We build coating lines for small finishing shops, where hand spraying gives uneven coats and costs a painter per booth.
We need a six-axis spray painting arm, complete with gun and floor stand, to run from our own control cabinet.

1. Volume is 300 a year. The works price must not exceed €20,000 each, without the cabinet.
2. The maker is a foundry with its own machine shop. Tooling may cost €100,000 in all, and its gear shop cuts straight teeth only.
3. Reach is 1.45 m, from the vertical axis to the wrist centre. Payload is 6 kg, centred up to 100 mm ahead of the tool face and 50 mm to its side. The face follows ISO 9409-1-40-4-M6.
4. Trays stand all round the arm, 800 mm above the floor and 0.8 to 1.3 m from its middle. The gun sprays down on them from 200 mm.
5. The gun must tilt 100° and roll a full turn, each both ways. Its 6 mm paint hose and its 8 mm and 6 mm air hoses, all at 6 bar, must follow.
6. The three main joints must reach 130°/s and the three wrist joints 250°/s, also all together, within 0.3 s at full stretch and payload.
7. The gun must return to a taught point within 0.5 mm.
8. The stand's feet must fit 850 × 750 mm. The whole station may weigh 450 kg.
9. Paint is water-borne, and the exhaust keeps the arm outside the hazardous zone. Overspray settles on it and is wiped off wet each day.
10. The cabinet has six 400 V servo drives, 24 V and RS-485, joined to the arm by two floor cables. The arm must keep its position count when switched off, through a year of one-shift work.
11. It must suit ISO 10218-1. With the drives off, staff must be able to free one joint at a time.
12. Any motor must be replaceable in the booth within a shift, with the arm left on its stand.

# The design

**What a tray at 800 mm asks of the arm**

With the gun's tip 200 mm above the tray, the gun's axis is at 1,062 mm. A 500 mm pedestal puts axis 2 at 986.5 mm, almost level with it. At the far edge of the tray the wrist centre is then 993 mm from axis 2, out of a possible 1,300 mm. On the floor it would be 1,145 mm, and the sockets would sit only about 50 mm above the floor.

The reach is 150 mm of shoulder offset, a 700 mm lower arm and a 600 mm forearm: 1,450 mm.

The worst holding load is the arm stretched out level. I allow 28 kg for the lower arm, 45 kg for the elbow, 10 kg for the forearm, 5 kg for the wrist and 6 kg of payload. About axis 2:

9.81 × (28 × 0.35 + 45 × 0.7 + 10 × 1.0 + 5 × 1.3 + 6 × 1.465) = 653 Nm

**Choices that set the layout**

| Question | Chosen | Rejected, and why |
|---|---|---|
| Wrist motors | Behind the elbow, with concentric shafts through the forearm | In the wrist, 0.66 m further forward, two 1.28 kg motors add 17 Nm on each of axes 2 and 3, and their wires must cross axis 4 |
| Axis 2 support | Motor and reducer alone | A spring balancer adds cost and traps overspray; 799 Nm continuous already exceeds 653 Nm |
| Hoses at the gun | Rotary union behind the gun | A loop ending on the gun must take ±400° of axis 6 as well as ±200° of axis 4 |
| Axis 1 stop | Swinging pawl | A fixed stop of the same width loses about 8° at each end, so no full turn |
| Housings | Sand castings | €100,000 over twelve castings is about €8,300 each: patterns and core boxes, not steel dies |

**Six drives against their loads**

Axes 1 and 2 each have a 2 kW motor and a hollow cycloidal reducer, of the same type on both. This avoids a second type of each large bought part. Axis 3 has a 750 W motor and a smaller reducer of the same kind. Axes 4 to 6 have 200 W motors.

| Axis | Ratio | Holding, Nm | Holding and speeding up, one axis moving, Nm | Drive, continuous / peak, Nm |
|---|---|---|---|---|
| 1 | 147 | 0 | 775 | 799 / 1,500 |
| 2 | 147 | 653 | 1,200 | 799 / 1,900 |
| 3 | 130 | 104 | 180 | 264 / 600 |
| 4 | 58.7 | 11 | 15 | 30 / 50 |
| 5 | 49.1 | 11 | 14 | 18 / 33 |
| 6 | 49.1 | 4.4 | 5 | 10 / 18 |

Beyond the shoulder, axis 1 turns about 82 kg m² at full stretch. I allow 20 more for the shoulder and the drive. At 130°/s in 0.3 s that takes 102 × 7.6 = 775 Nm. Axis 6 includes an estimated 1.5 Nm of union friction. Its torque also reacts on axis 5 through the mitre pair, which at worst brings that drive to 11 + 4.4 = 15.4 Nm holding and 14 + 5 = 19 Nm speeding up, within its 18 and 33 Nm.

When all six axes speed up together at full stretch, the wrist centre sees 9.8 + 7.6 × (1.3 + 0.6) = 24 m/s². Axes 2 and 3 also add their turning to that of axis 5, which then needs 6 × 0.172 × 24 + 0.18 × (14.5 + 7.6 + 7.6) = 30 Nm. Axis 6's reaction and centrifugal force near full speed take it past its peak of 33 Nm. The gearing sets that limit, since the motor could give 1.9 × 49.1 × 0.7 = 65 Nm, so axis 5 needs a stronger belt, sized for the worst combined move, and a stronger, probably heavier hypoid set unless its maker passes this one for that load. Until then the controller must allow such moves more time.

Ten M10 screws on a 94 mm circle hold the lower arm to its reducer. The 1,900 Nm peak asks for 40 kN of friction there. At 50 kN preload and a friction coefficient of 0.12, the screws give 60 kN. The reducer supplier must confirm that the main bearings bear a tilting moment of about 2 kNm.

**Iron for the links, aluminium round the elbow**

Each kilogram at the elbow costs 6.9 Nm on axis 2, so the elbow housing, its covers, the nose and the wrist fork are aluminium. The lower arm is hollow ductile iron with 9 mm walls. Even if the full 1,900 Nm reached its narrow upper end, bending stress would be about 30 MPa.

The forearm is also iron, 100 mm outside and 86 mm inside. Its front lip seal runs directly on it; aluminium would need a hard sleeve there.

**A wrist without wires**

Motor 4 turns the forearm through two spur stages. Motors 5 and 6 each drive a 3:1 timing belt. The belts turn a 22 mm hollow shaft and a 10 mm shaft inside it. Spur gears and 20:1 hypoid sets follow. The hypoids are bought, because the maker cuts only straight teeth. The straight-toothed mitre pair that turns the tool disc is made in-house.

The inner shaft carries 0.64 × 3 = 1.9 Nm. Over 626 mm it winds up 0.9°, which is only 0.05° at axis 6.

Motor 6 must also follow axis 5. With all three wrist axes at 250°/s in the worst directions it turns at 49.1 × 500/6 + 3 × 250/6 = 4,220 rpm, under its 4,500 limit. Axes 5 and 6 can reach 400 and 460°/s singly, but not always together.

**Hoses outside, cables inside**

The union's shaft turns with the gun. A thin aluminium angle holds its housing to the tilt body, and its leg gives with the post's run-out. The 960 mm hose loop therefore crosses only axes 4 and 5. Axis 6 turns at 77 rpm at most; the union is rated for 150 rpm and 10 bar.

The harness passes through the three hollow reducers in acetal-lined tubes. Wires and 2 mm screened pairs lie loose and greased, so each twists by itself. Axis 1 twists them 180° over about 440 mm, or 409° a metre, against the 900° they bear. Axis 3 twists them 155° each way from mid-range over 585 mm. If all of that gathered in the 117 mm lined tube, it would reach 1,325° a metre, and axis 1's 180° in its 142 mm tube 1,268°, so both need a life test.

A board in the base reads the six resolvers and reports over RS-485. Its 4 Ah battery at 0.3 mA lasts 13,300 hours switched off.

**Stops and hand release**

The pawl swings 30° onto a polyurethane pad and stops axis 1 just beyond each half turn. The base pin that it meets is tough rather than hard, and is renewed after a crash. Polyurethane dampers stop axes 2 and 3.

Every motor has a brake. Axis 2's holds 12 × 147 = 1,764 Nm, before gear losses. A key switch selects one brake and a guarded button frees it for as long as it is pressed. On axes 2 and 3 a timer must cut that to short pulses; it isn't in the model yet.

**Making 300 a year**

| Pieces | Material | Process |
|---|---|---|
| Base, lower arm, gear drum, gear cover, forearm tube | Ductile iron | Sand cast, machined |
| Shoulder housing | Grey iron | Sand cast on two cores, machined |
| Elbow housing and gear cover, nose, fork, belt cover, motor hood | Aluminium A356 | Sand cast, machined |
| Pedestal | Steel S235 | Sawn tube and bar, laser-cut top, welded |
| Spur gears | 16MnCr5 | Turned, hobbed, case-hardened |
| Axis 4 tube wheel | 42CrMo4 | Hobbed last, from toughened stock |
| Mitre gears | 16MnCr5 | Milled, hardened, lapped in pairs |
| Tilt body | Steel C45 | Milled from bar |
| Trunnions, tool disc | 42CrMo4 | Turned, ground, reamed |
| Belt and gear plates | Aluminium 6061 | Milled from plate |
| Dampers and pads | Polyurethane | Moulded, or cut from sheet |
| Tube liners; glide ring | Acetal; PTFE | Turned |

The castings generally have 1.5° of draft and 3 mm of stock on machined faces. Hobbing the tube wheel last means no quench distorts its teeth. Motors, reducers, bearings, seals, belts, gun and union are bought.

**Building it and reaching the motors**

The shoulder, upper arm and wrist are built as separate groups. The base is bolted up under the shoulder; the lower arm follows, then the upper arm with its wrist. The harness is drawn in before the caps, the hood and the side cover close.

Motors 1 and 2 are behind the hood. Motors 3 and 5 come out through the elbow's side opening. Motor 6 comes out backward on its slide, and motor 4 follows it. Motors 1 to 4 close oil rooms, which may need draining first. The harness has no plugs midway and is renewed whole.

**Check against the brief**

1. Price: not costed; it must be worked out against the €20,000 before release. The shared large drive, the sand castings and the missing balancer serve it.
2. Tooling: not costed; twelve sets of patterns and a mould for the shoulder damper have yet to be priced against the €100,000. No curved teeth are cut in-house: met.
3. Reach 1,450 mm and tool face: met. Payload of 6 kg: met by calculation; the reducers' tilting moment is to be confirmed.
4. Trays: met for reach, all round. The outside feed conduit must follow axis 1 through its full turn: to be tested. The controller must bar poses in which a folded arm brings the gun to the shoulder or the wrist to the base.
5. Gun tilt ±115° and roll ±400°: met. Hose life: to be tested.
6. Speeds: met by calculation, also together. Reaching them in 0.3 s: met by calculation for one joint at a time, but missed for all together at full stretch, where axis 5 runs short of torque. Its stronger belt and hypoid set have yet to be worked out with their makers; the model below lacks them, and they must be in it before it is released.
7. Return within 0.5 mm: to be tested. Gear play on axis 4 alone can move the gun 0.3 mm, and no encoder sits on the output side.
8. Feet 730 × 660 mm: met. The mass budget is 363 kg, but my estimate of the finished pieces is 397 kg. That is within 450 kg, to be weighed.
9. Overspray and wet wiping: to be tested. The arm isn't purged, so solvent paint in a hazardous zone is excluded.
10. Cabinet connections: missed as drawn. Besides the two floor cables, the gun's trigger valve has its own 24 V lead in the feed conduit, which runs on to the cabinet as a third. The signal cable, drawn with four cores, must therefore get 4 + 2 = 6 and fork in a moulded junction beside the pedestal: four cores to the signal socket, and two to the valve's lead, which must unplug there. The model must show this before release. Position count: met by calculation, 13,300 hours against about 6,800.
11. ISO 10218-1: to be assessed. Single-joint release: met for axes 1, 2, 3 and 6. Freeing axis 5 also turns axis 6 by as much, and freeing axis 4 moves both a little, because the other motors stay braked. Only motors in the wrist would avoid this: will the buyer accept it for hand release? Release needs the cabinet's 24 V, and axes 2 and 3 must be slung first: with its brake held open, either would fall. With someone pinned there is no time for a sling, so a timer on the brake board must free these two only in short pulses, which let the arm sink step by step. The board has yet to be given that timer before release, and the pulse length is to be tested at full payload. Sinking would press harder on anyone pinned beneath the arm, so there helpers must hold it up before they free it, and then lift it off. At full stretch that takes 653 / 1.3 = 502 N at the wrist, plus gear friction: at least two people, besides the one at the button.
12. Motor change within a shift: to be tested. Motors 2 and 3 take their brakes with them, so the arm must be slung before either comes off.

Two manufacturing risks remain. Thick spots in the base, shoulder and elbow castings may hold voids, so the first ones are sectioned. The pedestal top is ground before welding, so its flatness must be checked afterwards.

design.py (build123d, millimetres) builds the pieces and their assembly, and ends with product, the parts list, where each made piece names the folder of its shop programs. Its other words: bodies: what moves as one, the first standing still; joins: how the copies of a body hold; joints: a tree, each at 0 in the pose drawn; stops: copies that meet at the end of a range; couples: gears, screws, belts and cables; followers: pushed along until they touch; order: each copy with the way it comes from, and how far; show: about six seconds of the product at work; stands: false if it is held, hung or bolted down; mounted: what a wall, door or bench holds; pushed: stays until it is moved on; yearly: how many are made in a year; spec: the ratings, loads, sizes and flows of such a product; drives: what moves each axis; tools: tool points with their payload; harnesses: wires and cables with their ends, holds and runs, cut to length; tolerances: datums, sizes and fits that matter, by piece. Part 1 of 5:

FILE: design.py
"""Six-axis spray painting arm, 1.45 m reach and 6 kg payload, with its gun, on a welded pedestal."""

import functools
import math
from collections import namedtuple

from build123d import *


# Each link has its own frame: x forward, y to the robot's left, z up, with the lower arm upright and the forearm level.
# An outline is a band led anticlockwise round circles (u, v, radius); a negative radius is a hollow corner.
# A loft's row is (level, u0, u1, v0, v1, corner radius).


def polar(radius, angle, centre=(0, 0)):
    return centre[0] + radius * math.cos(math.radians(angle)), centre[1] + radius * math.sin(math.radians(angle))


def bolt_circle(d, count, start=0, centre=(0, 0)):
    return [polar(d / 2, start + 360 * k / count, centre) for k in range(count)]


def corners(u, v, centre=(0, 0)):
    return [(centre[0] + a * u, centre[1] + b * v) for a, b in ((1, 1), (-1, 1), (-1, -1), (1, -1))]


def row_corners(row, inset):
    """A spot inside each rounded corner of a loft's row."""
    _, u0, u1, v0, v1, r = row
    middles = (u1 - r, v1 - r), (u0 + r, v1 - r), (u0 + r, v0 + r), (u1 - r, v0 + r)
    return [polar(r - inset, 45 + 90 * k, middle) for k, middle in enumerate(middles)]


def centres(a, b):
    """Centre distance of two spur gears."""
    return a.module * (a.teeth + b.teeth) / 2


def on_shaft(bearing):
    """A bearing's journal, k5."""
    return round(bearing[0] + (SNUG if bearing[0] >= 10 else SNUG / 2), 3)


def in_bore(bearing):
    """A bearing's seat, N7."""
    return round(bearing[1] - (2 * SNUG if bearing[1] > 30 else SNUG), 2)


# ---- Axes
SHOULDER = (150, 486.5)  # axis 2, ahead of axis 1 and above the mounting face
LINK, FOREARM, FLANGE = 700, 600, 65
POSE = {1: -40, 2: 38, 3: 31, 4: -28, 5: -60, 6: 10}
RANGE = {1: (-180, 180), 2: (-90, 150), 3: (-245, 65), 4: (-200, 200), 5: (-115, 115), 6: (-400, 400)}
SPEED = {1: 150, 2: 160, 3: 170, 4: 320, 5: 400, 6: 460}

# ---- Shop practice
CENTRE = ((0, 0),)
STOCK, DRAFT, LEAD_IN = 3, 1.5, 0.5
EDGE_BREAK = 0.35  # cut edges that a hand meets are chamfered so far on the heavy pieces; the light ones are tumbled
SLIP, PRESS = 0.04, 0.04  # taken off, or added to, the shaft
SNUG = 0.01  # a light press fit, as of a bearing or a dowel
UNDERSIZE = {"H7": 0, "N6": 0.015, "R6": 0.03}  # of a bore; a drawn needle cup takes its size and hold from R6 in aluminium, and from N6 in steel
SPIGOT_PLAY = 0.1  # more, in the seats that are too large for a boring head
SHIM = 0.5  # as drawn; each is picked at assembly, in steps of 0.02
ZERO_NOTCH = (5, 3)  # width, depth; an axis is at zero when a gauge fits the notches on both its sides
# Screws are of class 12.9. All screws and nuts are tightened solid with a medium threadlocker, which also seals the threads that run through a wall.
# Anaerobic sealant closes the flat joints of the gear rooms: both gear covers, gear plate and fork.
# It also closes the ways under the lip seals: the tube wheel's bore and keyway, and the trunnions' end faces and screw seats.
# The gear rooms of axes 1 to 4 hold synthetic gear oil of ISO VG 150. The fork is two thirds full of hypoid oil 75W-90, the tilt body of fluid EP grease NLGI 00.
CLEARANCE = {3: 3.4, 4: 4.5, 5: 5.5, 6: 6.6, 8: 9, 10: 11, 12: 13.5, 16: 17.5}
COUNTERBORE = {3: 6.5, 4: 8, 5: 9.5, 6: 11, 8: 14.5, 10: 18, 12: 20}
PITCH = {3: 0.5, 4: 0.7, 5: 0.8, 6: 1, 8: 1.25, 10: 1.5, 12: 1.75, 16: 2}
CAP_HEAD = {3: (5.5, 2.5), 4: (7, 3), 5: (8.5, 4), 6: (10, 5), 8: (13, 6), 10: (16, 8), 12: (18, 10), 16: (24, 14)}  # across, key
KEY_DEPTH = {3: (1.8, 1.4), 5: (3, 2.3), 6: (3.5, 2.8)}  # DIN 6885: in the shaft, in the hub
SMALL_KEY, TUBE_KEY = (3, 8), (6, 20)  # width, length
PLUG_THREAD, PLUG_PITCH, PLUG_LENGTH, PLUG_HEAD = 10, 1, 8, 14  # DIN 3852 M10x1
PLUG_BOSS = 28  # behind a thin wall, it backs a plug's sunk seat and holds its full thread
FLUSH_PLUG = (8, 8, 4)  # DIN 906 M8x1: thread, length, key
Port = namedtuple("Port", "side level spot gallery", defaults=[0])  # an oil plug's seat, and the length of the hole behind it

# ---- Servo motors, cycloidal reducers, gears, bearings and seals
Motor = namedtuple("Motor", "square length flange spigot pcd screw shaft reach key sockets offset rated peak brake tapped", defaults=[False])
MAIN_MOTOR = Motor(100, 190, 12, 95, 115, 8, 16, 33, 5, (125, 150), 0, 6.4, 16, 12)
ELBOW_MOTOR = Motor(80, 135, 8, 70, 90, 6, 14, 28, 5, (70, 95), 0, 2.4, 7.2, 3.2)
ROLL_MOTOR = Motor(60, 105, 8, 50, 70, 4, 9, 25, 0, (28, 52), -19, 0.64, 1.9, 1.3)
WRIST_MOTOR = ROLL_MOTOR._replace(tapped=True)
MOTOR_SPIGOT, MOTOR_SHOULDER, MOTOR_FLAT, SOCKET_HEIGHT = 3, 4, 4, 6
SPIGOT_SEAT, SPIGOT_GROOVE = 3.5, 1.85  # depths; the plain spigot's face squeezes an O-ring that lies in the seat's floor
PINION_WIDTH = {MAIN_MOTOR: 18, ELBOW_MOTOR: 15}
PINION_PROUD, END_WASHER = 0.2, (5.3, 20, 1.2)  # a screw in the shaft's end clamps the pinion to the shoulder
# Levels are measured from the output face: case flange, carrier's end, centre gear, and the housing's wall behind it.
Reducer = namedtuple("Reducer", "d spigot carrier tube flange length gear wall case_pcd case_screws screw link_pcd link_screws ratio")
MAIN_REDUCER = Reducer(250, 210, 186, 60, (24, 52), 70, (84, 99), (102, 116), 230, 12, 10, 94, 10, 36.75)
ELBOW_REDUCER = Reducer(182, 150, 132, 40, (22, 44), 54, (67, 79), (82, 94), 166, 8, 8, 76, 8, 36.57)
TUBE_WALL, TUBE_COLLAR, TUBE_PILOT, TUBE_SUNK = 3, 16, 4, 8  # cable tube: its collar is so much wider, and sinks so far into link and carrier
TUBE_NOSE = (4, 5.5)  # a cone of 20 degrees leads the tube into its lip seal: so much thinner, and so long
LINER_WALL, LINER_PLAY, LINER_COLLAR, LINER_MOUTH = 2, 0.3, (6, 2), (2.4, 3)  # collar and mouths: so much wider, and so long
LINER_START = {MAIN_REDUCER: -26, ELBOW_REDUCER: -23}  # it also lines the bore of base or link
INPUT_PILOT, INPUT_PCD, INPUT_FLANGE, INPUT_SCREWS = 12, 26, 36, 4  # diameters over the cable tube's
INPUT_SUNK, CARRIER_THREAD = 5.5, 20
OIL_WAY_AT, OIL_WAY, OIL_WAY_SEAT = (61, 0), 6, (12, 1.6)  # from the larger reducer's cycloid room to its output face
CARRIER_DOWEL = 14  # outside the link's bolt circle
Gear = namedtuple("Gear", "module teeth shift backlash", defaults=[0, 0.06])
PRESSURE_ANGLE = 20
CLOSE_BACKLASH, LAPPED_BACKLASH = 0.04, 0.02  # off each gear's teeth, in the last stages of axes 4 and 6; the first bears 0.11 of radial error
MAIN_PINION, MAIN_WHEEL, IDLER = Gear(1.5, 22), Gear(1.5, 88), Gear(1.5, 72)
ELBOW_PINION, ELBOW_WHEEL = Gear(1.25, 22), Gear(1.25, 78)
ROLL_PINION, LAY_WHEEL = Gear(0.8, 12, 0.4), Gear(0.8, 84, -0.4)
LAY_PINION, TUBE_WHEEL = Gear(1, 13, 0.4, CLOSE_BACKLASH), Gear(1, 109, -0.4, CLOSE_BACKLASH)
PRIMARY, SECONDARY = Gear(1, 44), Gear(1, 36)
MITRE, MITRE_FACE, MITRE_D = Gear(2, 16, 0, LAPPED_BACKLASH), 7, 33.4
HYPOID_RATIO = 20
# Bore, outside, width
IDLER_BEARING, LAY_BEARING, LAY_BALL = (17, 40, 17.5), (8, 22, 7), 4
NOSE_BEARING, TAIL_BEARING = (80, 100, 10), (40, 62, 12)
SHAFT_BEARING, NEEDLE_BEARING = (20, 32, 7), (10, 14, 12)
ROLL_NEEDLES, HYPOID_NEEDLES = (8, 12, 8), (12, 16, 10)
PINION_BEARING, CHEEK_BEARING, DISC_BEARING = (10, 26, 8), (25, 37, 7), (25, 47, 16)
MAIN_SEAL, ELBOW_SEAL, NOSE_SEAL, TAIL_SEAL = (60, 80, 8), (40, 52, 7), (85, 105, 10), (55, 68, 8)
SHAFT_SEAL, CHEEK_SEAL, DISC_SEAL = (20, 35, 7), (25, 32, 6), (30, 42, 7)
THRUST_BEARING, THRUST_WASHER = (50, 70, 4), (10.2, 18, 1)
SHIMS = {"Tail shim": (40, 50, SHIM), "Pinion shim": (10, 16, SHIM), "Thrust shim": (56, 70, SHIM), "Mitre shim": (25, 35, SHIM)}  # DIN 988
# O-rings, by the bore that they close: inside diameter and cord. They are squeezed by 15 to 25%, in grooves 1.4 cords wide.
O_RING = {210: (205, 3), 150: (145, 3), 126: (123.5, 1.5), 95: (70, 3), 90: (87, 2), 78: (75, 2), 76: (73, 2), 70: (58, 3), 56: (53, 2), 50: (38, 3), 47: (44, 2), 12: (8, 2)}
GROOVE = 1.4

# ---- Pedestal
STAND_X, STAND_Y, STAND_HEIGHT = 650, 580, 500
STAND_AT = (25, -40)  # its middle, from axis 1
STAND_TOP, STAND_TUBE, STAND_WALL, STAND_CORNER = 19.7, 60, 4, 6  # the top is ground from 20 mm plate
FOOT_WIDTH, FOOT_THICK, FOOT_LEDGE = 100, 10, 40
LEG_LENGTH = STAND_HEIGHT - STAND_TOP - FOOT_THICK
SIDE_RAIL, CROSS_RAIL = (STAND_X - 3 * STAND_TUBE) / 2, STAND_Y - 2 * STAND_TUBE
LONG_FOOT = STAND_X + 2 * FOOT_LEDGE
ANCHOR_PITCH, ANCHOR_OFFSET, VENT = 335, 30, 6

# ---- Base
BASE_PLAN = [(-318, -220, 22), (90, -122, 120), (262, 0, 46), (90, 122, 120), (-318, 220, 22)]
BASE_FRONT = [(-110, -122, 120), *BASE_PLAN[1:4], (-110, 122, 120)]
BASE_CONE = [(220, 131), (660, 64)]  # the top: diameter, height
BASE_HAUNCH = [(-321, -20, 20), (-60, -20, 20), (-90, 62, 20), (-185, 48, 80), (-231, 103, 25)]  # the rear, from the side
BASE_BOX = [(-326, -130, 16), (-80, -130, 16), (-80, 130, 16), (-326, 130, 16)]
BASE_WALL, BASE_FOOT, BOX_TOP, BASE_RIB, HAUNCH_BLEND = 8, 16, 133, 10, 10
FLUTE, FLUTE_SIDES = [(-331, 47, 30), (-276, 127, 30)], (162, 204)
NECK_TOP, NECK_D, DECK_UNDER = 138, 196, 116
BASE_BOLTS, BASE_SEAT, BOLT_SEAT, BOLT_POCKET = [(-118, -208), (-118, 208), (268, 0)], 40, 38.5, 22
SLEEVE_D, SLEEVE_LENGTH, SLEEVE_SUNK = 22, 12, 3  # locating sleeves at the rear bolts
WASHER = (17, 30, 3)
BASE_TOOLING = [*corners(21, 226, (BASE_BOLTS[0][0], 0)), (289, 17), (289, -17)]
DECK_SCREWS = bolt_circle(150, 9, 20)
STOP_PIN_AT, STOP_PIN, STOP_PIN_TOP, STOP_BOSS = (-150, 0), (20, 70), 167, 44
BASE_DRAIN, DRAIN_RIB, DRAIN_RIB_Z = Port("+X", 140, (0, 126), 81), [(80, 0, 10), (138, -7, 4), (138, 7, 4)], (114, 136)  # of axis 1
ZERO_POST = (-45, 170)
FLOOR_WINDOW = [(-294, -100, 20), (60, -60, 60), (60, 60, 60), (-294, 100, 20)]
BASE_FLOOR, FLOOR_SEAT, FLOOR_FRAME, FLOOR_LAP = 5, 8, 20, 15
FLOOR_SCREWS = [(x, way * y) for way in (1, -1) for x, y in [(-321.5, 45), *[(x, 127.5) for x in range(-300, 61, 90)], (127.5, 45)]]
PANEL_LIP, PANEL_LIP_Z = [(-342, -126, 6), (-320, -126, 6), (-320, 126, 6), (-342, 126, 6)], 124
PANEL_X, PANEL_Z, PANEL, PANEL_THICK = -330, 67, (256, 106), 3
GASKET_SHEET, GASKET = 2, 1.5  # soft sheet, free and squeezed
PANEL_WINDOW = (224, 80)
PANEL_SCREWS = [*corners(121, 46), (0, 46), (0, -46)]
POWER_AT, SIGNAL_AT, SELECTOR_AT, BUTTON_AT, BATTERY_AT = (62, -17), (18, -20), (-30, -22), (-64, -22), (-58, 18)
POWER_D, SIGNAL_D, SELECTOR_D, BUTTON_D, BATTERY = 28, 20, 22, 16, (90, 30)
SOCKET_LENGTH, PLUG_END, SELECTOR_LENGTH, BUTTON_LENGTH, BATTERY_DEPTH = 14, 60, 30, 24, 40
BOARD, BOARD_AT, BOARD_SEAT, BOARD_THICK, STANDOFF = (80, 110), (-250, 0), 118, 1.6, 8
BOARD_HOLES = [*corners(35, 50), (35, 0), (-35, 0)]
RESOLVER_SOCKETS = {axis: (26, 17.2 * (axis - 3.5)) for axis in POSE}
BRAKE_BOARD, BRAKE_BOARD_AT, BRAKE_BOARD_HOLES = (60, 60), (-165, -70), corners(25, 25)
BASE_CLIP, BASE_EARTH, BASE_POST = (-115, 19), (-150, 70), 66
PLATE_EARTH, EARTH_NUT, EARTH_RING = (96, 18), (5, 8, 4.7), 1

# ---- Axis 1 gear housing and shoulder
DRUM_AT, DRUM_BOTTOM = (-45, 0), 175
DRUM_TOP = NECK_TOP + MAIN_REDUCER.wall[1]
DRUM_BOWL = [(362, DRUM_BOTTOM, 14), (394, 215, 60), (398, DRUM_TOP + STOCK, 0)]  # diameter, height, rounding
DRUM_HOLLOW = [(340, 150, 0), (344, 180, 0), (380, 217, 30), (381, 240, 5)]
DRUM_STEPS = [(376, DRUM_TOP - 6, 0), (372, 288, 9), (346, 291, 3), (342, 316, 14), (200, 330, 100), (0, 334, 0)]
DRUM_ROOM = [(284, 230, 0), (284, 268, 0), (356, 268, 4), (356, 280, 4), (330, 283, 0), (326, 308, 8), (200, 322, 0), (0, 326, 0)]
DRUM_SCREWS = [polar(160, a, DRUM_AT) for a in (60, 110, 160, 200, 250, 300)]
DRUM_DOWELS = [polar(162, a, DRUM_AT) for a in (85, 275)]
DRUM_FILLER, FILLER_RIB = Port("+Y", 195, (DRUM_AT[0], 232), 103), [(DRUM_AT[0], y, 10) for y in (110, 190)]  # it is also the oil's level
DRUM_TOOLING = [polar(168, a, DRUM_AT) for a in (45, 98, 180, 262, 315)]
MOTOR_1_AT = (-centres(MAIN_WHEEL, MAIN_PINION), 0)
PAWL_X, PAWL_Z, PAWL_THICK = 140, 209, 20
PAWL, PAWL_PIVOT, PAWL_THREAD = [(0, 0, 15), (0, -59, 11)], (16, 25), (12, 18)
PAWL_SWING, PAWL_SUNK, PAWL_LUGS = 30, 7.5, (22, 144)
PAWL_PAD, PAWL_PAD_AT = (16, 36), 33  # thickness and length, and its middle from the pivot
FRAME = [(-130, 299, 42), (155, 245, -12), (250, 258, 82), (200, 490, 120), (-12, 425, 160)]
FRAME_RIGHT, FRAME_LEFT, FRAME_WALL, FRAME_LEAN = -85, 95, 8, 7
GUSSET, GUSSET_AT = [(124, 312), (10, 425)], (-12, -82)
GEAR_CASE, GEAR_FACE = [(*SHOULDER, 166), (248, 262, 82)], -100
GEAR_MOUTH = [(*SHOULDER, 134), (232, 303, 50)]
LUG, LUG_FACE, LUG_BACK = [(28, 621, 30), (10, 520, 70), (90, 560, 60)], -50, 12
LINK_FACE = -139  # the axis 2 reducer's output
IDLER_SHANK, IDLER_SUNK, IDLER_BOSS = 16, 19, 11  # its pin, and the boss behind the wall that the pin's screw bears on
IDLER_HUB, IDLER_SHOULDER = 54, (34, 2.5)
CIRCLIP, CIRCLIP_GROOVE = (1.75, 3.9, 5.8, 7, 2.5), (42.5, 1.85, 4)  # DIN 472, 40: thickness, back, lugs, gap, holes; across, width, edge
GEAR_LINE = -63  # from axis 2 toward its idler and motor
IDLER_AT = polar(centres(MAIN_WHEEL, IDLER), GEAR_LINE, SHOULDER)
MOTOR_2_AT = polar(centres(IDLER, MAIN_PINION), GEAR_LINE, IDLER_AT)
COVER_RIM, COVER_RIM_FACE = [(*SHOULDER, 163), (241, 280, 77)], -113
COVER_CROWN, COVER_FACE = [(*SHOULDER, 139), (219, 310, 68)], -137
COVER_SCREWS = [polar(151, a, SHOULDER) for a in range(0, 211, 35)] + [(105, 318), (205, 228), (290, 238), (301, 375)]
COVER_DOWELS, DOWEL = [polar(151, a, SHOULDER) for a in (17, 192)], (6, 16)
DOWEL_SLOT = (DOWEL[0] + 2 * SNUG, 1)  # width, and how much longer
COVER_TOOLING = [*[polar(152, a, SHOULDER) for a in (52, 157)], (155, 270), (304, 305)]
COVER_SUMP, COVER_PLUGS, COVER_PLUG_SEAT = [(222, 300, 46), (240, 330, 30)], [(219, 272), (248, 332)], COVER_FACE + 2
SHOULDER_FILLER, SHOULDER_DRAIN = Port("+X", 301, (-57, 544)), Port("-Z", 182, (248, -57))  # the oil covers 3/4 of the reducer
BUFFER_LUG, BUFFER_CORNER, BUFFER_FACE = (108, 132, 20), 5, -153  # radii, and the angle between its corners
SHOULDER_DAMPER, DAMPER_THICK = (96, 129, 25), 12  # radii, half angle
DAMPER_LINE, DAMPER_HORN, DAMPER_SCREWS = -80, 14, 9  # on the lower arm: the damper's middle, and the half angles of the horn inside it and of its screws
DAMPER_GAP = [(-DAMPER_THICK, 0.75, 3), (0, 0.3, 2)]  # for the horn: level, degrees of play, run-out; its sides lean 3 to 5 degrees
DAMPER_SLEEVE, DAMPER_WASHER = (6.4, 10, DAMPER_THICK), (6.4, 18, 1.6)
HOOD = [(-134, 368, 30), (110, 310, -28), (250, 258, 76), (200, 490, 114), (-12, 425, 154)]
HOOD_POD = [(243, 285, 66), (228, 390, 74)]
HOOD_FEEDERS = [(-122, 376), (243, 242)]
HOOD_FLANGE, HOOD_FACE, HOOD_END, HOOD_WALL = 8, 135, 200, 5
HOOD_SCREWS = [polar(146, a, HOOD[4]) for a in (95, 140, 180)] + [(-100, 346), (60, 346), polar(68, 225, HOOD[2]), polar(68, 320, HOOD[2]), (311, 400), polar(106, 30, HOOD[3]), polar(106, 95, HOOD[3])]
RISER_CLIP, RISER_POST, CROSS_CLIP, CROSS_POST = (19, 520), -11, (78, 520), 50
ARCH_CLIP, FEED_CLIP, VALVE_AT, VALVE_SCREWS, HOOD_POST = (20, 13), (0, 450), (115, 525), 45, 145
VALVE, VALVE_LOOPS, VALVE_OUTLETS, VALVE_INLETS = (160, 50, 32), [(-72, -12), (6, 70)], (16, 0, -16), (-30, -12, 6)

# ---- Lower arm
LINK_ROWS = [(0, -64, 64, -254, -172, 30), (110, -73, 73, -260, -170, 32), (260, -69, 69, -259, -169, 32), (450, -59, 59, -252, -168, 30), (600, -52, 52, -246, -166, 28), (LINK, -52, 52, -243, -166, 28)]
LINK_WALL, LINK_FLOOR = 9, 20
ELBOW_FACE = -150  # the axis 3 reducer's output
LOWER_HUB, UPPER_HUB = (149, 144, -262), (130, 134, -250)  # across at the reducer and at the cap, and the cap's face
CAP, SMALL_CAP, HUB_ROOM = (120, 12), (72, 9), 112
HATCH_AT, HATCH_FACE, LINK_CLIP, LINK_EARTH, LINK_POST = (0, 350), -162, (-17, 350), (19, 350), -232

# ---- Elbow housing, its covers and its nose
ELBOW_ROWS = [(-114, -88, 108, -103, 113, 50), (-70, -96, 111, -115, 116, 47), (0, -99, 111, -119, 115, 44), (60, -96, 108, -117, 108, 43), (112, -88, 100, -112, 98, 42)]
ELBOW_BACK, ELBOW_FRONT, ELBOW_WALL = ELBOW_ROWS[0][0], ELBOW_ROWS[-1][0], 6
NOSE_ROWS = [ELBOW_ROWS[-1], (150, -83, 91, -105, 89, 46), (182, -75, 78, -88, 79, 53), (212, -65, 65, -64, 67, 60)]
NOSE_END = NOSE_ROWS[-1][0]
BELT_PLATE = 8
BELT_FACE = ELBOW_BACK - BELT_PLATE
DOME_ROWS = [(BELT_FACE, *ELBOW_ROWS[0][1:]), (-138, -81, 102, -99, 106, 51), (-152, -64, 90, -86, 84, 48), (-160, -44, 68, -62, 54, 36)]
DOME_WALL, DOME_SEAT, DOME_CORE = 5, -129, (5, 2, 3, 5)  # the core's sections lie so far ahead of the skin's, for an even wall
BACK_SCREWS, NOSE_SCREWS, NOSE_SEAT = row_corners(ELBOW_ROWS[0], 9), row_corners(ELBOW_ROWS[-1], 11), 122
BELT_WINDOW = [(u, v, 12) for u, v in ((90, 60), (54, 94), (-34, 94), (-70, 60), (-70, -50), (-34, -84.5), (54, -84.5), (90, -50))]  # in the cover's gasket
BACK_DOWELS, NOSE_DOWELS = [(-81, 0), (10, 106)], [(92, 0), (6, 89)]
BELT_PLATE_SCREWS, BELT_PLATE_SEAT = [(-78, -14), (24, 103)], BELT_FACE + 5.2  # they hold the plate while the cover is off
ELBOW_PLUG, ELBOW_PLUG_SEAT = (20, -98), 104
ELBOW_RING, ELBOW_RING_FACE, ELBOW_COVER_FACE = [(0, 0, 109), (-36, 8, 76)], -112, -148
ELBOW_COVER_SCREWS, ELBOW_COVER_SEAT = bolt_circle(201, 10, 18), -135
ELBOW_DAMPER, ELBOW_DAMPER_THICK, BRAKING = (75, 125, 18.5), 15, 2  # radii, half angle; it meets the link so many degrees beyond each end of axis 3
HORN, HORN_CORNER, HORN_SCREWS = (80, 121, 10), 4.5, [(100, 8.5), (100, -8.5)]  # the steel stop inside that damper: radii, half angle
HORN_SUNK, HORN_PLAY, HORN_SEAT = 6, 0.04, 6.5  # it is keyed into the cover; its screws bear so far above the cover's face
HORN_LOBE = [(70, -50, 14), (115, -30, 16), (115, 30, 16), (70, 50, 14)]
SIDE_OPENING = [(32, 93, 11), (-70, 84, 20), (-70, -58, 20), (54, -62, 20), (60, 40, 20)]
SIDE_FACE, SIDE_RIM, SIDE_THICK = 114, 11, 8
SIDE_SCREWS = [(-96, 70), (-96, -20), (-20, -85.5), (80, -55), (86, 35), (-40, 109.5)]
MOTOR_3_AT = (0, centres(ELBOW_WHEEL, ELBOW_PINION))
MOTOR_3_WAY = (91, 95)  # cored so wide for the tools that groove and chamfer its seat
ELBOW_CLIP, ELBOW_POST, ELBOW_CLIP_TURN = (-51, 33), -42, 230
ELBOW_CLIP_WAY = [(0, 3, 0), (-8, 0, 30), (0, 170, 0)]  # out between the motors, through the side opening
TIE_MOUNT = (12, 4.5)

# ---- Axis 4 gearing, along the forearm's axis
LAY_LINE, ROLL_LINE = -120, -20
LAY_AT = polar(centres(TUBE_WHEEL, LAY_PINION), LAY_LINE)
MOTOR_4_AT = polar(centres(LAY_WHEEL, ROLL_PINION), ROLL_LINE, LAY_AT)
GEAR_PLATE = [(45, 45, 22), (-38, 48, 22), (-29, -57, 42), (-34, -95, 8), (28, -68, 35)]
GEAR_PLATE_BACK, GEAR_PLATE_SCREWS, GEAR_PLATE_DOWELS = 97, [(52, 50), (-44, 54), (-34, -95), (54, -62)], [(20, 61), (58, -32)]
NOSE_POCKET, NOSE_FLOOR = [(0, 0, 57), (*LAY_AT, 36), (*MOTOR_4_AT, 16)], 156
NOSE_FILLER, NOSE_DRAIN = Port("+Y", 91, (138, 0), 36), Port("-Z", -103, (138, -30), 20)
TAIL_SEAL_X, TAIL_BOSS = 111, 78
TUBE_HUB_X = GEAR_PLATE_BACK + TAIL_BEARING[2] + SHIM  # the shim sets the bearings' preload, with the locknut tight
TUBE_WHEEL_X, LAY_WHEEL_X, TUBE_KEY_X, PULLER_HOLES = (121, 137), (144, 154), 124, bolt_circle(84, 2, 90)
SLEEVE, SLEEVE_START, SLEEVE_END, SLEEVE_SCREWS = 16, 104, 130, (109, 117)
LAY_SEAT, LAY_FLOAT = 10, 0.2  # the layshaft's bearings are pressed on it, and slide into H7 seats, between whose floors they have this end play

# ---- Forearm
FOREARM_D, FOREARM_BORE, FOREARM_TAIL, TAIL_BORE, TAIL_SEAT = 100, 86, 85, 28, 42
NOSE_BEARING_X, NOSE_SEAL_X = 188, 201
FLARE, WRIST_D, WRIST_PILOT, WRIST_GROOVE, FOREARM_END = (436, 452), 132, 126, 460.5, 465
LOCKNUT = (58, 9, 1.5)  # KM8: across, width, pitch
TAB_WASHER, TAB, TAB_SLOT = (50, 62, 1.25), (6, 2.5), (7, 3)  # MB8: across its face and its tabs, thickness; widths and depths

# ---- Belts and shafts of axes 5 and 6
BELT_PITCH, BELT_WIDTH, BELT_CENTRES, BELT_LAND, BELT_BACK = 3, 9, 64.7, 0.38, 0.8  # HTD 3M, 255 long
SMALL_PULLEY, LARGE_PULLEY, PULLEY_WIDTH = 20, 60, 12
BELT_LINE, BELT_X = {5: -12, 6: -95}, {5: -135, 6: -148}
SLIDE_LINE, BELT_SLIDE = {5: BELT_LINE[5], 6: -90}, (1, -3.5)  # each motor stands square to its slots, and slides so far out and in
WRIST_MOTOR_AT = {axis: polar(BELT_CENTRES, line) for axis, line in BELT_LINE.items()}
# Motor 5 comes out through the side opening. Motor 6 comes out backward on its slide, through a window in the belt plate, and motor 4 follows it.
WRIST_MOTOR_X, MOTOR_5_WAY = {5: ELBOW_BACK, 6: BELT_FACE}, [(5, 0, 0), (0, 3, -6), (48, 4, 0), (0, 120, 0)]
MOTOR_WINDOW, WINDOW_AT = (63, 70, 7.5), polar(-3, SLIDE_LINE[6], WRIST_MOTOR_AT[6])
SLIDE_THICK, SLIDE_CORNER, SLIDE_EAR, SLIDE_SLOTS = 5, 5.3, 9, (8, 40)
SLIDE_SCREWS = corners(*SLIDE_SLOTS[::-1], WRIST_MOTOR_AT[6])
MOTOR_WASHER, SLIDE_WASHER = (4.3, 9, 0.8), (5.3, 10, 1)  # ISO 7089, 300 HV; they bridge the slots under the screws that hold the belts taut
OUTER_SHAFT_D, OUTER_SHAFT_BORE, SHAFT_FLOAT, BULKHEAD = 22, 13, 0.5, (90, 19)
FRONT_BEARING_X = FOREARM_END - BULKHEAD[1] - SHAFT_FLOAT  # the rear bearing locates the outer shaft; the front one sits on its shoulder and floats in the bulkhead
SEAT_CLOSURE = 0.03  # the bulkhead's seat is bored so much over H7, and closes by it as the bulkhead is pressed in

# ---- Wrist, from its centre
FORK_FLOOR = FOREARM_END - FOREARM
FORK_BACK = FORK_FLOOR - 7
FORK_BODY = [(WRIST_D, FORK_BACK - STOCK, 0), (WRIST_D, -88, 60), (112, -50, 10), (60, -36, 0)]
FORK_CHEEK, CHEEK_FACE, FORK_GAP, FORK_CROTCH = [(0, 0, 49), (-80, 0, 32)], 56, 29, -58
FORK_WEB, FORK_WEB_HALF, HYPOID_NEEDLES_X = -47, 20, -51  # the web holds the pinions' bearings close behind their teeth
PINION_LINE = 16  # the hypoid pinions lie 11 mm off axis 5
PINION_AT = {5: polar(centres(PRIMARY, SECONDARY), PINION_LINE), 6: polar(centres(PRIMARY, SECONDARY), PINION_LINE + 180)}
SCALLOP = 40  # room for the screws' heads in the forearm's flare
WRIST_SCREWS, SCALLOPS = ([polar(r, PINION_LINE + a) for a in (55, 125, 235, 305)] for r in (57, 51 + SCALLOP / 2))
WRIST_DOWELS = bolt_circle(106, 2, PINION_LINE + 90)
WRIST_GEAR_X, WRIST_GEAR_WIDTH = {5: -133, 6: -121}, 10
HOLDER_D, HOLDER_X, HOLDER_SEAT, HOLDER_EAR = 32, (-106, -82), -100, 21
HOLDER_SCREWS = [polar(HOLDER_EAR, PINION_LINE + a, at) for at in PINION_AT.values() for a in (90, -90)]
PINION_KEY_X, PINION_HEAD, PINION_NUT = -115, (-38, -25), (10, 16, 5)
# The pinion's tips run from 12 to 10 across and reach 2 to 1.5 into the wheel. It is drawn to its roots, and the wheel to its tips
PINION_ROOTS, PINION_RUN_OUT = (7.4, 6.6), 2.5
CHEEK_BEARING_Y, CHEEK_ROOM, HYPOID_D, HYPOID_Y = 36, 78, 76, (42.4, 48, 52)
TOOTH_ROOM, TOOTH_FLOOR = (48, 77.6), 40  # a ring sunk in the cheek's floor, under the wheel's teeth
GALLERY, GALLERIES = 8, bolt_circle(94, 2, PINION_LINE - 42)  # oil ways from the spur gears to the cheeks
CHEEK_PLUGS, CHEEK_PLUG_SEAT = [(0, 45.5), (0, -45.5)], 48.5  # above, they fill and vent each cheek; below, they drain it
HYPOID_SCREWS, CHEEK_SCREWS = bolt_circle(35, 6, 30), bolt_circle(86, 4, 45)
CHEEK_COVER, CHEEK_SEAT, CHEEK_SPIGOT = (94, 7), 4, 3.7
FORK_PLUG, FORK_PLUG_SEAT = (-118, 0), 62
TILT_HALF, TILT_FACE, RETAINER_FACE, RETAINER_SCREWS = 28, 48, 55, corners(-21.5, -21.5)
MITRE_BACK, TRUNNION_FLANGE, PILOT, PILOT_DEPTH = 21, 44, 10, 6
DRIVE_PIN, DRIVE_PINS = (4, 10), bolt_circle(17, 3)  # tight in both parts, they carry the torque of axes 5 and 6
REAMED_ZONE, GROUND_ZONE = 0.01, 0.007  # the position tolerance of their holes
DISC_BEARING_X, DISC_END = MITRE_BACK + SHIM, TILT_HALF + 0.3  # the disc's screw clamps gear, shim and bearing
TILT_PROFILE = [(0, 0, TILT_HALF), (TILT_FACE - 1, 1 - TILT_HALF, 1), (TILT_FACE - 1, TILT_HALF - 1, 1)]
MITRE_ROOM, PILOT_START, TRUNNION_SEAT, DISC_SEAT = (34, 8), TILT_HALF - PILOT_DEPTH + 0.3, 48, 53
GREASE_PLUG = ((MITRE_ROOM[1] + DISC_BEARING_X) / 2, 0)  # grease goes in on one side of the tilt body, and air and old grease leave on the other
GLIDE_RING, GLIDE_GROOVE = (42.5, 47.9, 2), 2.6  # an O-ring presses it on the fork, round the tilt body's bearing
TOOL_D, TOOL_RECESS, TOOL_SCREWS, TOOL_DOWEL = 50, 25, bolt_circle(40, 4, 45), [(20, 0)]  # ISO 9409-1-40-4-M6
TUBE_GROOVE, BULKHEAD_GROOVE, RETAINER_GROOVE = 2, 12, 41  # where they start

# ---- Gun and hoses
GUN_X, GUN_POST, BRACKET_PLATE, GUN_SOCKET = 160, 16, 8, (-23, -5)
GUN_TIP, GUN_FLAT, GUN_SET_SCREW = -62, 6, (6, 16)
LINES = {"paint": 6, "atomising air": 8, "trigger air": 6}  # the hoses' diameters; their walls are 1 thick
GUN_PORT_X, GUN_PORTS = 14, (15, 0, -15)
PORT_LINE, PORT_REACH, PORT_STEM = 33, 10, 9  # the angled fittings of gun and union face each other on a line so far off axis 6
# A rotary union on the bracket's post takes the turns of axis 6, so the hoses' loop follows only axes 4 and 5. Its levels are from the wrist's centre
UNION_D, UNION_SHAFT_D, UNION_GAP, UNION_PAD = TOOL_D, 34, 1, 22
UNION_X, UNION_HOUSING, UNION_FACE = (80, GUN_X + GUN_SOCKET[0]), (81, 121), UNION_D / 2 + UNION_GAP
UNION_INLETS, UNION_OUTLET_X, UNION_SCREWS, UNION_THREAD = (114.5, 101, 87.5), 130, [(97, 6), (97, -6)], 7
TORQUE_ARM, TORQUE_ARM_TIP, TORQUE_ARM_PLAY = (50, 15, TILT_HALF - UNION_FACE), 7, 0.75  # a stock angle, its tip's radius, its gap to the tool disc
TORQUE_ARM_SCREWS = [(y, z) for y, z in RETAINER_SCREWS if y < 0]
POST_SEATS = GUN_X + sum(GUN_SOCKET) / 2, UNION_OUTLET_X  # for the set screws of gun and union
TRUNK_D, BRANCH_D, ARCH_D, FEED_D, BUNDLE_D = 14, 11, 34, 46, 16
CLIP_BAND, CLIP_ARM, FITTING = 1.5, 10, 16
SIDE_ARCH_CLIP, SIDE_HOSE_CLIP = (-56, -64), (52, -42)


# ======== Features ========
# A side is the way a face looks, such as "-Y". Levels lie along that axis; spots are (x, y), (x, z) or (y, z).

Cut = namedtuple("Cut", "kind side top floor size spots more")
CUTS = []


def featured(make):
    """Builds a piece once, and keeps its machined features, in order, as build.cuts."""
    @functools.cache
    def build():
        CUTS.clear()
        part = make()
        build.cuts = list(CUTS)
        return part
    return build


def point(side, level, spot=(0, 0)):
    u, v = spot
    return Vector({"X": (level, u, v), "Y": (u, level, v), "Z": (u, v, level)}[side[-1]])


def sign(side):
    return -1 if side[0] == "-" else 1


def plane(side, level):
    return Pos(point(side, level)) * {"X": Plane.YZ, "Y": Plane.XZ, "Z": Plane.XY}[side[-1]].location


def seat(side, level, spot=(0, 0), turn=0):
    """The place of a part that stands on a face, with its z out of the face and its x at the angle turn among the spots."""
    return Plane(point(side, level, spot), point(side, 0, polar(1, turn)), point(side, sign(side))).location


def wraps(circles):
    """For each circle of an outline, the angle at which the band meets it and how far it goes round."""
    pairs = zip(circles, circles[1:] + circles[:1])
    normals = [math.degrees(math.atan2(b[1] - a[1], b[0] - a[0]) - math.acos((a[2] - b[2]) / math.dist(a[:2], b[:2]))) for a, b in pairs]
    return [(before, (after - before) % 360 - 360 * (r < 0)) for (*_, r), before, after in zip(circles, normals[-1:] + normals, normals)]


def grown(circles, grow):
    return [(u, v, r + grow) for u, v, r in circles]


def outline(circles, grow=0):
    circles = grown(circles, grow)
    with BuildSketch() as sketch:
        with BuildLine():
            for a, b, (start, wrap) in zip(circles, circles[1:] + circles[:1], wraps(circles)):
                ThreePointArc(*[polar(a[2], start + wrap * k / 2, a) for k in range(3)])
                Line(polar(a[2], start + wrap, a), polar(b[2], start + wrap, b))
        make_face()
    return sketch.face()


def rounded(width, height, radius, centre=(0, 0)):
    return [(*spot, radius) for spot in corners(width / 2 - radius, height / 2 - radius, centre)]


def sector(inner, outer, half, middle=0, centre=(0, 0)):
    with BuildSketch() as sketch:
        with BuildLine():
            arcs = [CenterArc(centre, r, middle - half, 2 * half) for r in (inner, outer)]
            for end in (0, 1):
                Line(arcs[0] @ end, arcs[1] @ end)
        make_face()
    return sketch.face()


def wedge(inner, outer, half, corner):
    """An outline about +u, with two radial flanks."""
    spots = (inner + corner, -1), (outer - corner, -1), (outer - corner, 1), (inner + corner, 1)
    return [(*polar(r, way * (half - math.degrees(math.asin(corner / r)))), corner) for r, way in spots]


def hexagon(flats):
    with BuildSketch() as sketch:
        RegularPolygon(flats / 2, 6, major_radius=False)
    return sketch.face()


def slab(axis, start, end, face, mode=Mode.ADD):
    return extrude(plane(axis, start) * face, end - start, dir=point(axis, 1), mode=mode)


def rod(axis, start, end, d, spots=CENTRE, mode=Mode.ADD):
    add([Solid.make_cylinder(d / 2, abs(end - start), Plane(seat(axis[-1], min(start, end), spot))) for spot in spots], mode=mode)


def lathe(profile, place=Pos()):
    """A solid of revolution through corners (diameter, level), or (diameter, level, rounding)."""
    with BuildSketch() as sketch:
        Polygon(*[(p[0] / 2, p[1]) for p in profile], align=None)
        for d, z, *radius in profile:
            if any(radius):
                fillet(sketch.vertices().sort_by_distance((d / 2, z))[0], radius[0])
    return place * Solid.revolve(Plane.XZ * sketch.face(), 360, Axis.Z)


def spun(axis, profile, spots=CENTRE, mode=Mode.ADD):
    """A full round body under a profile."""
    ends = [(0, p[1]) for p in (profile[-1], profile[0]) if p[0]]
    add([lathe([*profile, *ends], seat(axis, 0, spot)) for spot in spots], mode=mode)


def post(axis, root, top, d, spots, mode=Mode.ADD):
    """A cast boss, d across at its top."""
    spun(axis, [(d + 2 * abs(top - root) * math.tan(math.radians(DRAFT)), root), (d, top)], spots, mode)


def pad(axis, root, top, circles, edge=0, grow=0, draft=DRAFT, mode=Mode.ADD):
    """A cast body: an outline drawn up with draft, its top edge rounded."""
    lean = abs(top - root) * math.tan(math.radians(draft))
    with BuildPart() as body:
        loft([plane(axis, root) * outline(circles, grow), plane(axis, top) * outline(circles, grow - lean)], ruled=True)
        if edge:
            fillet(body.faces().sort_by(Axis((0, 0, 0), point(axis, top - root)))[-1].edges(), edge)
    add(body.part, mode=mode)


def crowned(row):
    """The outline of a loft's row. Two of its sides are crowned where u is 0, which gives them their draft."""
    _, u0, u1, v0, v1, r = row
    crown = (u1 - u0 - 2 * r) / 60
    return [(u1 - r, v1 - r - crown, r), (0, v1 - r, r), (u0 + r, v1 - r - crown, r), (u0 + r, v0 + r + crown, r), (0, v0 + r, r), (u1 - r, v0 + r + crown, r)]


def flowing(axis, rows, wall=0):
    loft([plane(axis, row[0]) * outline(crowned(row), -wall) for row in rows])


def stretched(rows, before=0, after=0):
    """The rows, with the first and the last moved out for machining stock."""
    return [(rows[0][0] + before, *rows[0][1:]), *rows[1:-1], (rows[-1][0] + after, *rows[-1][1:])]


def sunk(side, top, profile, spots):
    """Takes out a round hollow through corners (diameter, depth)."""
    tool = lathe([(0, 0), *[(d, -depth) for d, depth in profile], *[(0, -profile[-1][1])] * bool(profile[-1][0])])
    add([seat(side, top, spot) * tool for spot in spots], mode=Mode.SUBTRACT, clean=False)


def faced(side, level, stock=STOCK):
    CUTS.append(Cut("face", side, level + sign(side) * stock, level, None, CENTRE, {}))
    split(bisect_by=Plane(seat(side, level)), keep=Keep.BOTTOM)


def pocket(side, top, floor, circles, grow=0):
    CUTS.append(Cut("pocket", side, top, floor, grown(circles, grow), CENTRE, {}))
    slab(side, top, floor, outline(circles, grow), Mode.SUBTRACT)


def contoured(side, top, floor, circles, margin):
    """Leaves the outline standing, and clears a margin round it."""
    CUTS.append(Cut("contour", side, top, floor, circles, CENTRE, {"margin": margin}))
    slab(side, top, floor, Face(outline(circles, margin).outer_wire(), [outline(circles).outer_wire()]), Mode.SUBTRACT)


def recess(side, top, floor, d, spots=CENTRE, cored=0):
    CUTS.append(Cut("recess", side, top, floor, d, spots, {"cored": cored}))
    rod(side, top, floor, d, spots, Mode.SUBTRACT)


def bored(side, top, floor, d, spots=CENTRE, cored=0):
    """A finished seat with its lead-in."""
    CUTS.append(Cut("bore", side, top, floor, d, spots, {"cored": cored}))
    sunk(side, top, [(d + 2 * LEAD_IN, 0), (d, LEAD_IN), (d, abs(top - floor))], spots)


def channel(side, top, floor, inner, outer, at=(0, 0)):
    """A round groove in a face."""
    CUTS.append(Cut("channel", side, top, floor, outer, [at], {"inner": inner}))
    add(lathe([(inner, top), (outer, top), (outer, floor), (inner, floor)], seat(side[-1], 0, at)), mode=Mode.SUBTRACT)


def face_groove(side, top, depth, bore, at=(0, 0)):
    """The O-ring of that bore lies against its outer wall."""
    inside, cord = O_RING[bore]
    channel(side, top, top - sign(side) * depth, inside + 2 * (1 - GROOVE) * cord, inside + 2 * cord, at)


def drilled(side, top, floor, d, spots=CENTRE):
    CUTS.append(Cut("drill", side, top, floor, d, spots, {}))
    depth = abs(top - floor)
    sunk(side, top, [(d, 0), (d, depth), (0, depth + 0.18 * d)], spots)


def spotfaced(side, top, floor, d, spots=CENTRE):
    CUTS.append(Cut("spotface", side, top, floor, d, spots, {}))
    rod(side, top, floor, d, spots, Mode.SUBTRACT)


def reamed(side, top, depth, d, spots=CENTRE, fit="H7"):
    size, core = d - UNDERSIZE[fit], d - 0.2
    CUTS.append(Cut("ream", side, top, top - sign(side) * depth, size, spots, {"drill": core, "deeper": 1, "fit": f"D{d:g} {fit}"}))
    sunk(side, top, [(size, 0), (size, depth), (core, depth), (core, depth + 1), (0, depth + 1 + 0.18 * core)], spots)


def dowel_seats(side, top, *pairs):
    """A reamed hole takes the first dowel of a pair. A slot that points at it takes the second, so that their distance may scatter."""
    (width, longer), depth = DOWEL_SLOT, DOWEL[1] / 2 + 1
    reamed(side, top, depth, DOWEL[0], [hole for hole, _ in pairs])
    for hole, slot in pairs:
        line = math.degrees(math.atan2(slot[1] - hole[1], slot[0] - hole[0]))
        pocket(side, top, top - sign(side) * depth, [(*end, width / 2) for end in bolt_circle(longer, 2, line, slot)])


def tapped(side, top, depth, d, spots=CENTRE, pitch=None, run_out=2):
    pitch = pitch or PITCH[d]
    core, deeper = round(d - pitch, 1), run_out * pitch
    CUTS.append(Cut("tap", side, top, top - sign(side) * depth, d, spots, {"drill": core, "deeper": deeper, "pitch": pitch}))
    sunk(side, top, [(d, 0), (d, depth), (core, depth), (core, depth + deeper), (0, depth + deeper + 0.18 * core)], spots)


def jig_drilled(side, top, depth, d, spots, **more):
    CUTS.append(Cut("jig", side, top, top - sign(side) * depth, d, spots, more))
    sunk(side, top, [(d, 0), (d, depth), (0, depth + 0.3 * d)], spots)

def tooling_holes(side, level, depth, spots, head=14):
    """They take the screws that hold a casting on the machine, with their heads under the face at level."""
    jig_drilled(side, level + sign(side) * STOCK, STOCK + 6, head, spots)
    jig_drilled(side, level + sign(side) * STOCK, STOCK + depth, CLEARANCE[6], spots)


def oil_ports(*ports):
    for side, level, spot, gallery in ports:
        spotfaced(side, level + sign(side) * PLUG_HEAD, level, PLUG_HEAD + 2, [spot])
        tapped(side, level, PLUG_LENGTH + 3, PLUG_THREAD, [spot], PLUG_PITCH)
        if gallery:
            drilled(side, level, level - sign(side) * gallery, PLUG_THREAD - PLUG_PITCH, [spot])


def flush_ports(side, level, spots):
    d, length, _ = FLUSH_PLUG
    tapped(side, level, length + 4, d, spots, PLUG_PITCH)


def zero_notch(side, level, start, end):
    width, depth = ZERO_NOTCH
    pocket(side, level + sign(side), level - sign(side) * depth, [(*start, width / 2), (*end, width / 2)])


def steps(start, *stages):
    """The corners of a stepped round, from stages (diameter, up to this level)."""
    levels = [start, *[z for _, z in stages]]
    return [corner for (d, z), before in zip(stages, levels) for corner in ((d, before), (d, z))]


def grooved(bore, start, over=-SLIP):
    """The stages of a spigot, up to the end of its O-ring's groove."""
    inside, cord = O_RING[bore]
    return (bore + over, start), (inside, start + GROOVE * cord)


def broken(profile, way, edge):
    """The profile with a chamfer on each square corner that stands out; way is 1 outside and -1 in a bore."""
    path = [(profile[0][0] - way * 9, profile[0][1]), *profile, (profile[-1][0] - way * 9, profile[-1][1])]
    out = []
    for (d0, z0), (d, z), (d1, z1) in zip(path, path[1:], path[2:]):
        if z0 == z and d1 == d and way * (d - d0) > 3 * edge and z1 - z > 2 * edge:
            out += [(d - 2 * way * edge, z), (d, z + edge)]
        elif z1 == z and d0 == d and way * (d - d1) > 3 * edge and z - z0 > 2 * edge:
            out += [(d, z - edge), (d - 2 * way * edge, z)]
        else:
            out.append((d, z))
    return out


def turned(outside, inside=(), edge=LEAD_IN):
    """A turned body about z, from its outer and its inner corners, both rising. A number as inside is a plain bore."""
    low, high = outside[0][1], outside[-1][1]
    if isinstance(inside, (int, float)):
        inside = steps(low, (inside, high))
    outside, inside = broken(outside, 1, edge), broken(inside, -1, edge) if inside else []
    CUTS.append(Cut("turn", "+Z", high, low, max(d for d, _ in outside), CENTRE, {"outside": outside, "inside": inside}))
    add(lathe([*outside, *(inside[::-1] or [(0, high), (0, low)])]))


def half_tooth(gear, radius):
    """Half the angle that an involute tooth takes up at a radius."""
    angle, pitch = math.radians(PRESSURE_ANGLE), gear.module * gear.teeth / 2
    here = math.acos(min(1, pitch * math.cos(angle) / radius))
    thick = gear.module * (math.pi / 2 + 2 * gear.shift * math.tan(angle)) - gear.backlash
    return math.degrees(thick / (2 * pitch) + math.tan(angle) - angle - math.tan(here) + here)


def tip_d(gear):
    return gear.module * (gear.teeth + 2 + 2 * gear.shift)


def hobbed(gear, start, end):
    """Cuts spur teeth between two levels; one tooth is centred on +x."""
    CUTS.append(Cut("hob", "+Z", end, start, gear, CENTRE, {}))
    tip = tip_d(gear) / 2
    root = tip - 2.25 * gear.module
    foot = max(root, gear.module * gear.teeth / 2 * math.cos(math.radians(PRESSURE_ANGLE)))
    radii, step = [foot, (foot + tip) / 2, tip + 0.1 * gear.module], 360 / gear.teeth
    with BuildSketch(Plane.XY.offset(start)) as gap:
        with BuildLine():
            near = ThreePointArc(*[polar(r, half_tooth(gear, r)) for r in radii])
            far = ThreePointArc(*[polar(r, step - half_tooth(gear, r)) for r in radii])
            floor = [polar(root, half_tooth(gear, foot)), polar(root, step - half_tooth(gear, foot))] * (foot > root)
            Polyline(near @ 0, *floor, far @ 0)
            Polyline(near @ 1, polar(tip + gear.module, step / 2), far @ 1)
        make_face()
    cutter = Solid.extrude(gap.sketch.face(), (0, 0, end - start))
    add([Rot(0, 0, k * step) * cutter for k in range(gear.teeth)], mode=Mode.SUBTRACT, clean=False)


def keyway(bore, width, start, end):
    reach = bore / 2 + KEY_DEPTH[width][1]
    CUTS.append(Cut("broach", "+Z", end, start, width, CENTRE, {"to": reach}))
    add(Pos(0, -width / 2, start) * Solid.make_box(reach, width, end - start), mode=Mode.SUBTRACT)


def key_outline(key, middle=0):
    width, length = key
    return [(0, middle + way * (length - width) / 2, width / 2) for way in (1, -1)]


def keyseat(d, key, middle):
    pocket("+X", d / 2 + 0.5, d / 2 - KEY_DEPTH[key[0]][0], key_outline(key, middle))


def motor_holes(motor, at=(0, 0), turn=0):
    return bolt_circle(motor.pcd, 4, 45 + turn, at)


def case_holes(reducer, at=(0, 0)):
    return bolt_circle(reducer.case_pcd, reducer.case_screws, 180 / reducer.case_screws, at)


def link_holes(reducer, at=(0, 0)):
    return bolt_circle(reducer.link_pcd, reducer.link_screws, 0, at)


def link_dowel(reducer, at=(0, 0)):
    return [polar(reducer.link_pcd / 2 + CARRIER_DOWEL, 180, at)]


def input_holes(reducer):
    return bolt_circle(reducer.tube + INPUT_PCD, INPUT_SCREWS)


# ======== Base ========

def base_skin():
    with BuildPart() as front:
        pad("Z", -STOCK, NECK_TOP, BASE_FRONT, grow=-2, draft=2)
        spun("Z", [(BASE_CONE[-1][0], -STOCK), *BASE_CONE[::-1]], mode=Mode.INTERSECT)
        fillet(front.faces().filter_by(GeomType.CONE).sort_by(SortBy.AREA)[-1].edges().filter_by(lambda edge: edge.bounding_box().max.Z < BASE_CONE[0][1] - 5), 10)
    with BuildPart() as base:
        pad("Z", -STOCK, BOX_TOP, BASE_PLAN, grow=-1, draft=2)
        slab("Y", -250, 250, outline(BASE_HAUNCH), Mode.INTERSECT)
        fillet(base.edges(Select.NEW).filter_by(lambda edge: edge.bounding_box().max.Z > 0 and abs(edge.center().Y) > 100), HAUNCH_BLEND)
        for way in (1, -1):  # a flute down each slope
            slab("Y", way * FLUTE_SIDES[0], way * FLUTE_SIDES[1], outline(FLUTE), Mode.SUBTRACT)
        add(front.part)
        pad("Z", -STOCK, BASE_FOOT, BASE_PLAN, edge=3, grow=2)
        pad("Z", -STOCK, BOX_TOP, BASE_BOX, edge=6, grow=1, draft=1)
        post("Z", DECK_UNDER, NECK_TOP + STOCK, NECK_D, CENTRE)
        pad("Z", PANEL_LIP_Z, BOX_TOP, PANEL_LIP, edge=3)
        post("Z", DECK_UNDER, NECK_TOP + STOCK, STOP_BOSS, [STOP_PIN_AT])
        post("Z", BASE_POST, NECK_TOP + STOCK, 18, [ZERO_POST])
        pad("Z", *DRAIN_RIB_Z, DRAIN_RIB, edge=2)
        for circles in bolt_pockets():
            pad("Z", NECK_TOP, BASE_SEAT + 2, circles, edge=5, grow=3, mode=Mode.SUBTRACT)
    return base.part


def bolt_pockets():
    """Each foundation bolt stands in a pocket that is open to the outside."""
    return [[(*at, BOLT_POCKET), (*polar(70, way, at), BOLT_POCKET + 16)] for at, way in zip(BASE_BOLTS, (-90, 90, 0))]


def base_room():
    with BuildPart() as room:
        spun("Z", [(BASE_CONE[-1][0] - 60, -STOCK), *[(min(d, BASE_CONE[-1][0] - 60), z - BASE_WALL) for d, z in BASE_CONE[::-1]]])
        split(bisect_by=Plane.YZ.offset(BASE_HAUNCH[3][0]))
        slab("Y", -250, 250, outline(BASE_HAUNCH, -BASE_WALL - 4))
        pad("Z", -STOCK, NECK_TOP, BASE_PLAN, grow=-BASE_WALL - 3, draft=2, mode=Mode.INTERSECT)
        pad("Z", -STOCK, BOX_TOP - BASE_WALL, [(max(u, PANEL_X + 20), v, r) for u, v, r in BASE_BOX], grow=-BASE_WALL, draft=1)
        post("Z", NECK_TOP, DECK_UNDER - STOCK, NECK_D - 12, CENTRE, Mode.SUBTRACT)
        for circles, at in zip(bolt_pockets(), BASE_BOLTS):
            slab("Z", -STOCK, NECK_TOP, outline(circles, BASE_WALL + 3), Mode.SUBTRACT)
            root = polar(NECK_D / 2 - 3, math.degrees(math.atan2(at[1], at[0])))
            slab("Z", BASE_SEAT, NECK_TOP, outline([(*root, BASE_RIB / 2), (*at, BASE_RIB / 2)]), Mode.SUBTRACT)
        post("Z", NECK_TOP, STOP_PIN_TOP - STOP_PIN[1] - 7, STOP_BOSS, [STOP_PIN_AT], Mode.SUBTRACT)
        slab("Z", DECK_UNDER - STOCK, NECK_TOP, outline([(*STOP_PIN_AT, 14), (-NECK_D / 2, 0, 10)]), Mode.SUBTRACT)
        slab("Z", *DRAIN_RIB_Z, outline(DRAIN_RIB), Mode.SUBTRACT)
        post("Z", NECK_TOP, BASE_POST - 2, 16, [BASE_CLIP, BASE_EARTH], Mode.SUBTRACT)
        post("Z", NECK_TOP, BOARD_SEAT - 2, 12, board_spots() + brake_board_spots(), Mode.SUBTRACT)
        slab("Z", -STOCK, BASE_FLOOR, outline(BASE_PLAN), Mode.SUBTRACT)
        slab("Z", -STOCK, FLOOR_FRAME, outline(FLOOR_WINDOW, FLOOR_LAP + 7), Mode.SUBTRACT)
        slab("Z", -STOCK, FLOOR_FRAME, outline(FLOOR_WINDOW))
        slab("Z", -STOCK, FLOOR_SEAT - STOCK, outline(FLOOR_WINDOW, FLOOR_LAP - 1))
        slab("X", PANEL_X - 20, PANEL_X - 2, outline(rounded(*PANEL, 9, (0, PANEL_Z)), 3))
        slab("X", PANEL_X - 4, PANEL_X + 20, outline(rounded(*PANEL_WINDOW, 10, (0, PANEL_Z))))
    return room.part


def board_spots():
    return [(BOARD_AT[0] + u, BOARD_AT[1] + v) for u, v in BOARD_HOLES]


def brake_board_spots():
    return [(BRAKE_BOARD_AT[0] + u, BRAKE_BOARD_AT[1] + v) for u, v in BRAKE_BOARD_HOLES]


@featured
def make_base():
    with BuildPart() as base:
        add(base_skin())
        add(base_room(), mode=Mode.SUBTRACT)
        tooling_holes("-Z", 0, BASE_SEAT + STOCK, BASE_TOOLING, 17)
        jig_drilled("-Z", -STOCK, BASE_SEAT + 2 * STOCK, CLEARANCE[16], BASE_BOLTS)
        faced("-Z", 0)
        pocket("-Z", 0, FLOOR_SEAT, FLOOR_WINDOW, FLOOR_LAP + 1)
        tapped("-Z", FLOOR_SEAT, 7, 5, FLOOR_SCREWS)
        bored("-Z", 0, SLEEVE_LENGTH - SLEEVE_SUNK + 1, SLEEVE_D, BASE_BOLTS[:2], cored=CLEARANCE[16])
        spotfaced("-Z", DECK_UNDER - STOCK, DECK_UNDER, COUNTERBORE[12], DECK_SCREWS)
        spotfaced("-Z", BASE_POST - 2, BASE_POST, 20, [BASE_CLIP, BASE_EARTH])
        tapped("-Z", BASE_POST, 14, 6, [BASE_CLIP, BASE_EARTH])
        spotfaced("-Z", BOARD_SEAT - 2, BOARD_SEAT, 20, board_spots() + brake_board_spots())
        tapped("-Z", BOARD_SEAT, 7, 3, board_spots() + brake_board_spots())
        faced("+Z", NECK_TOP)
        bored("+Z", NECK_TOP, NECK_TOP - TUBE_PILOT, MAIN_REDUCER.tube + TUBE_COLLAR)
        bored("+Z", NECK_TOP - TUBE_PILOT, DECK_UNDER - STOCK - 1, MAIN_REDUCER.tube)
        drilled("+Z", NECK_TOP, DECK_UNDER - 1, CLEARANCE[12], DECK_SCREWS)
        bored("+Z", NECK_TOP, STOP_PIN_TOP - STOP_PIN[1], STOP_PIN[0], [STOP_PIN_AT])
        reamed("+Z", NECK_TOP, DOWEL[1] / 2, DOWEL[0], link_dowel(MAIN_REDUCER))
        drilled("+Z", NECK_TOP, BASE_DRAIN.spot[1], OIL_WAY, [OIL_WAY_AT])
        zero_notch("+Z", NECK_TOP, *bolt_circle(20, 2, 90, ZERO_POST))
        recess("+Z", BASE_SEAT + STOCK, BOLT_SEAT, 34, BASE_BOLTS)
        pocket("-X", PANEL_X - 2, PANEL_X, rounded(*PANEL, 9, (0, PANEL_Z)), 2)
        tapped("-X", PANEL_X, 9, 5, [(u, PANEL_Z + v) for u, v in PANEL_SCREWS])
        oil_ports(BASE_DRAIN)
    return base.part
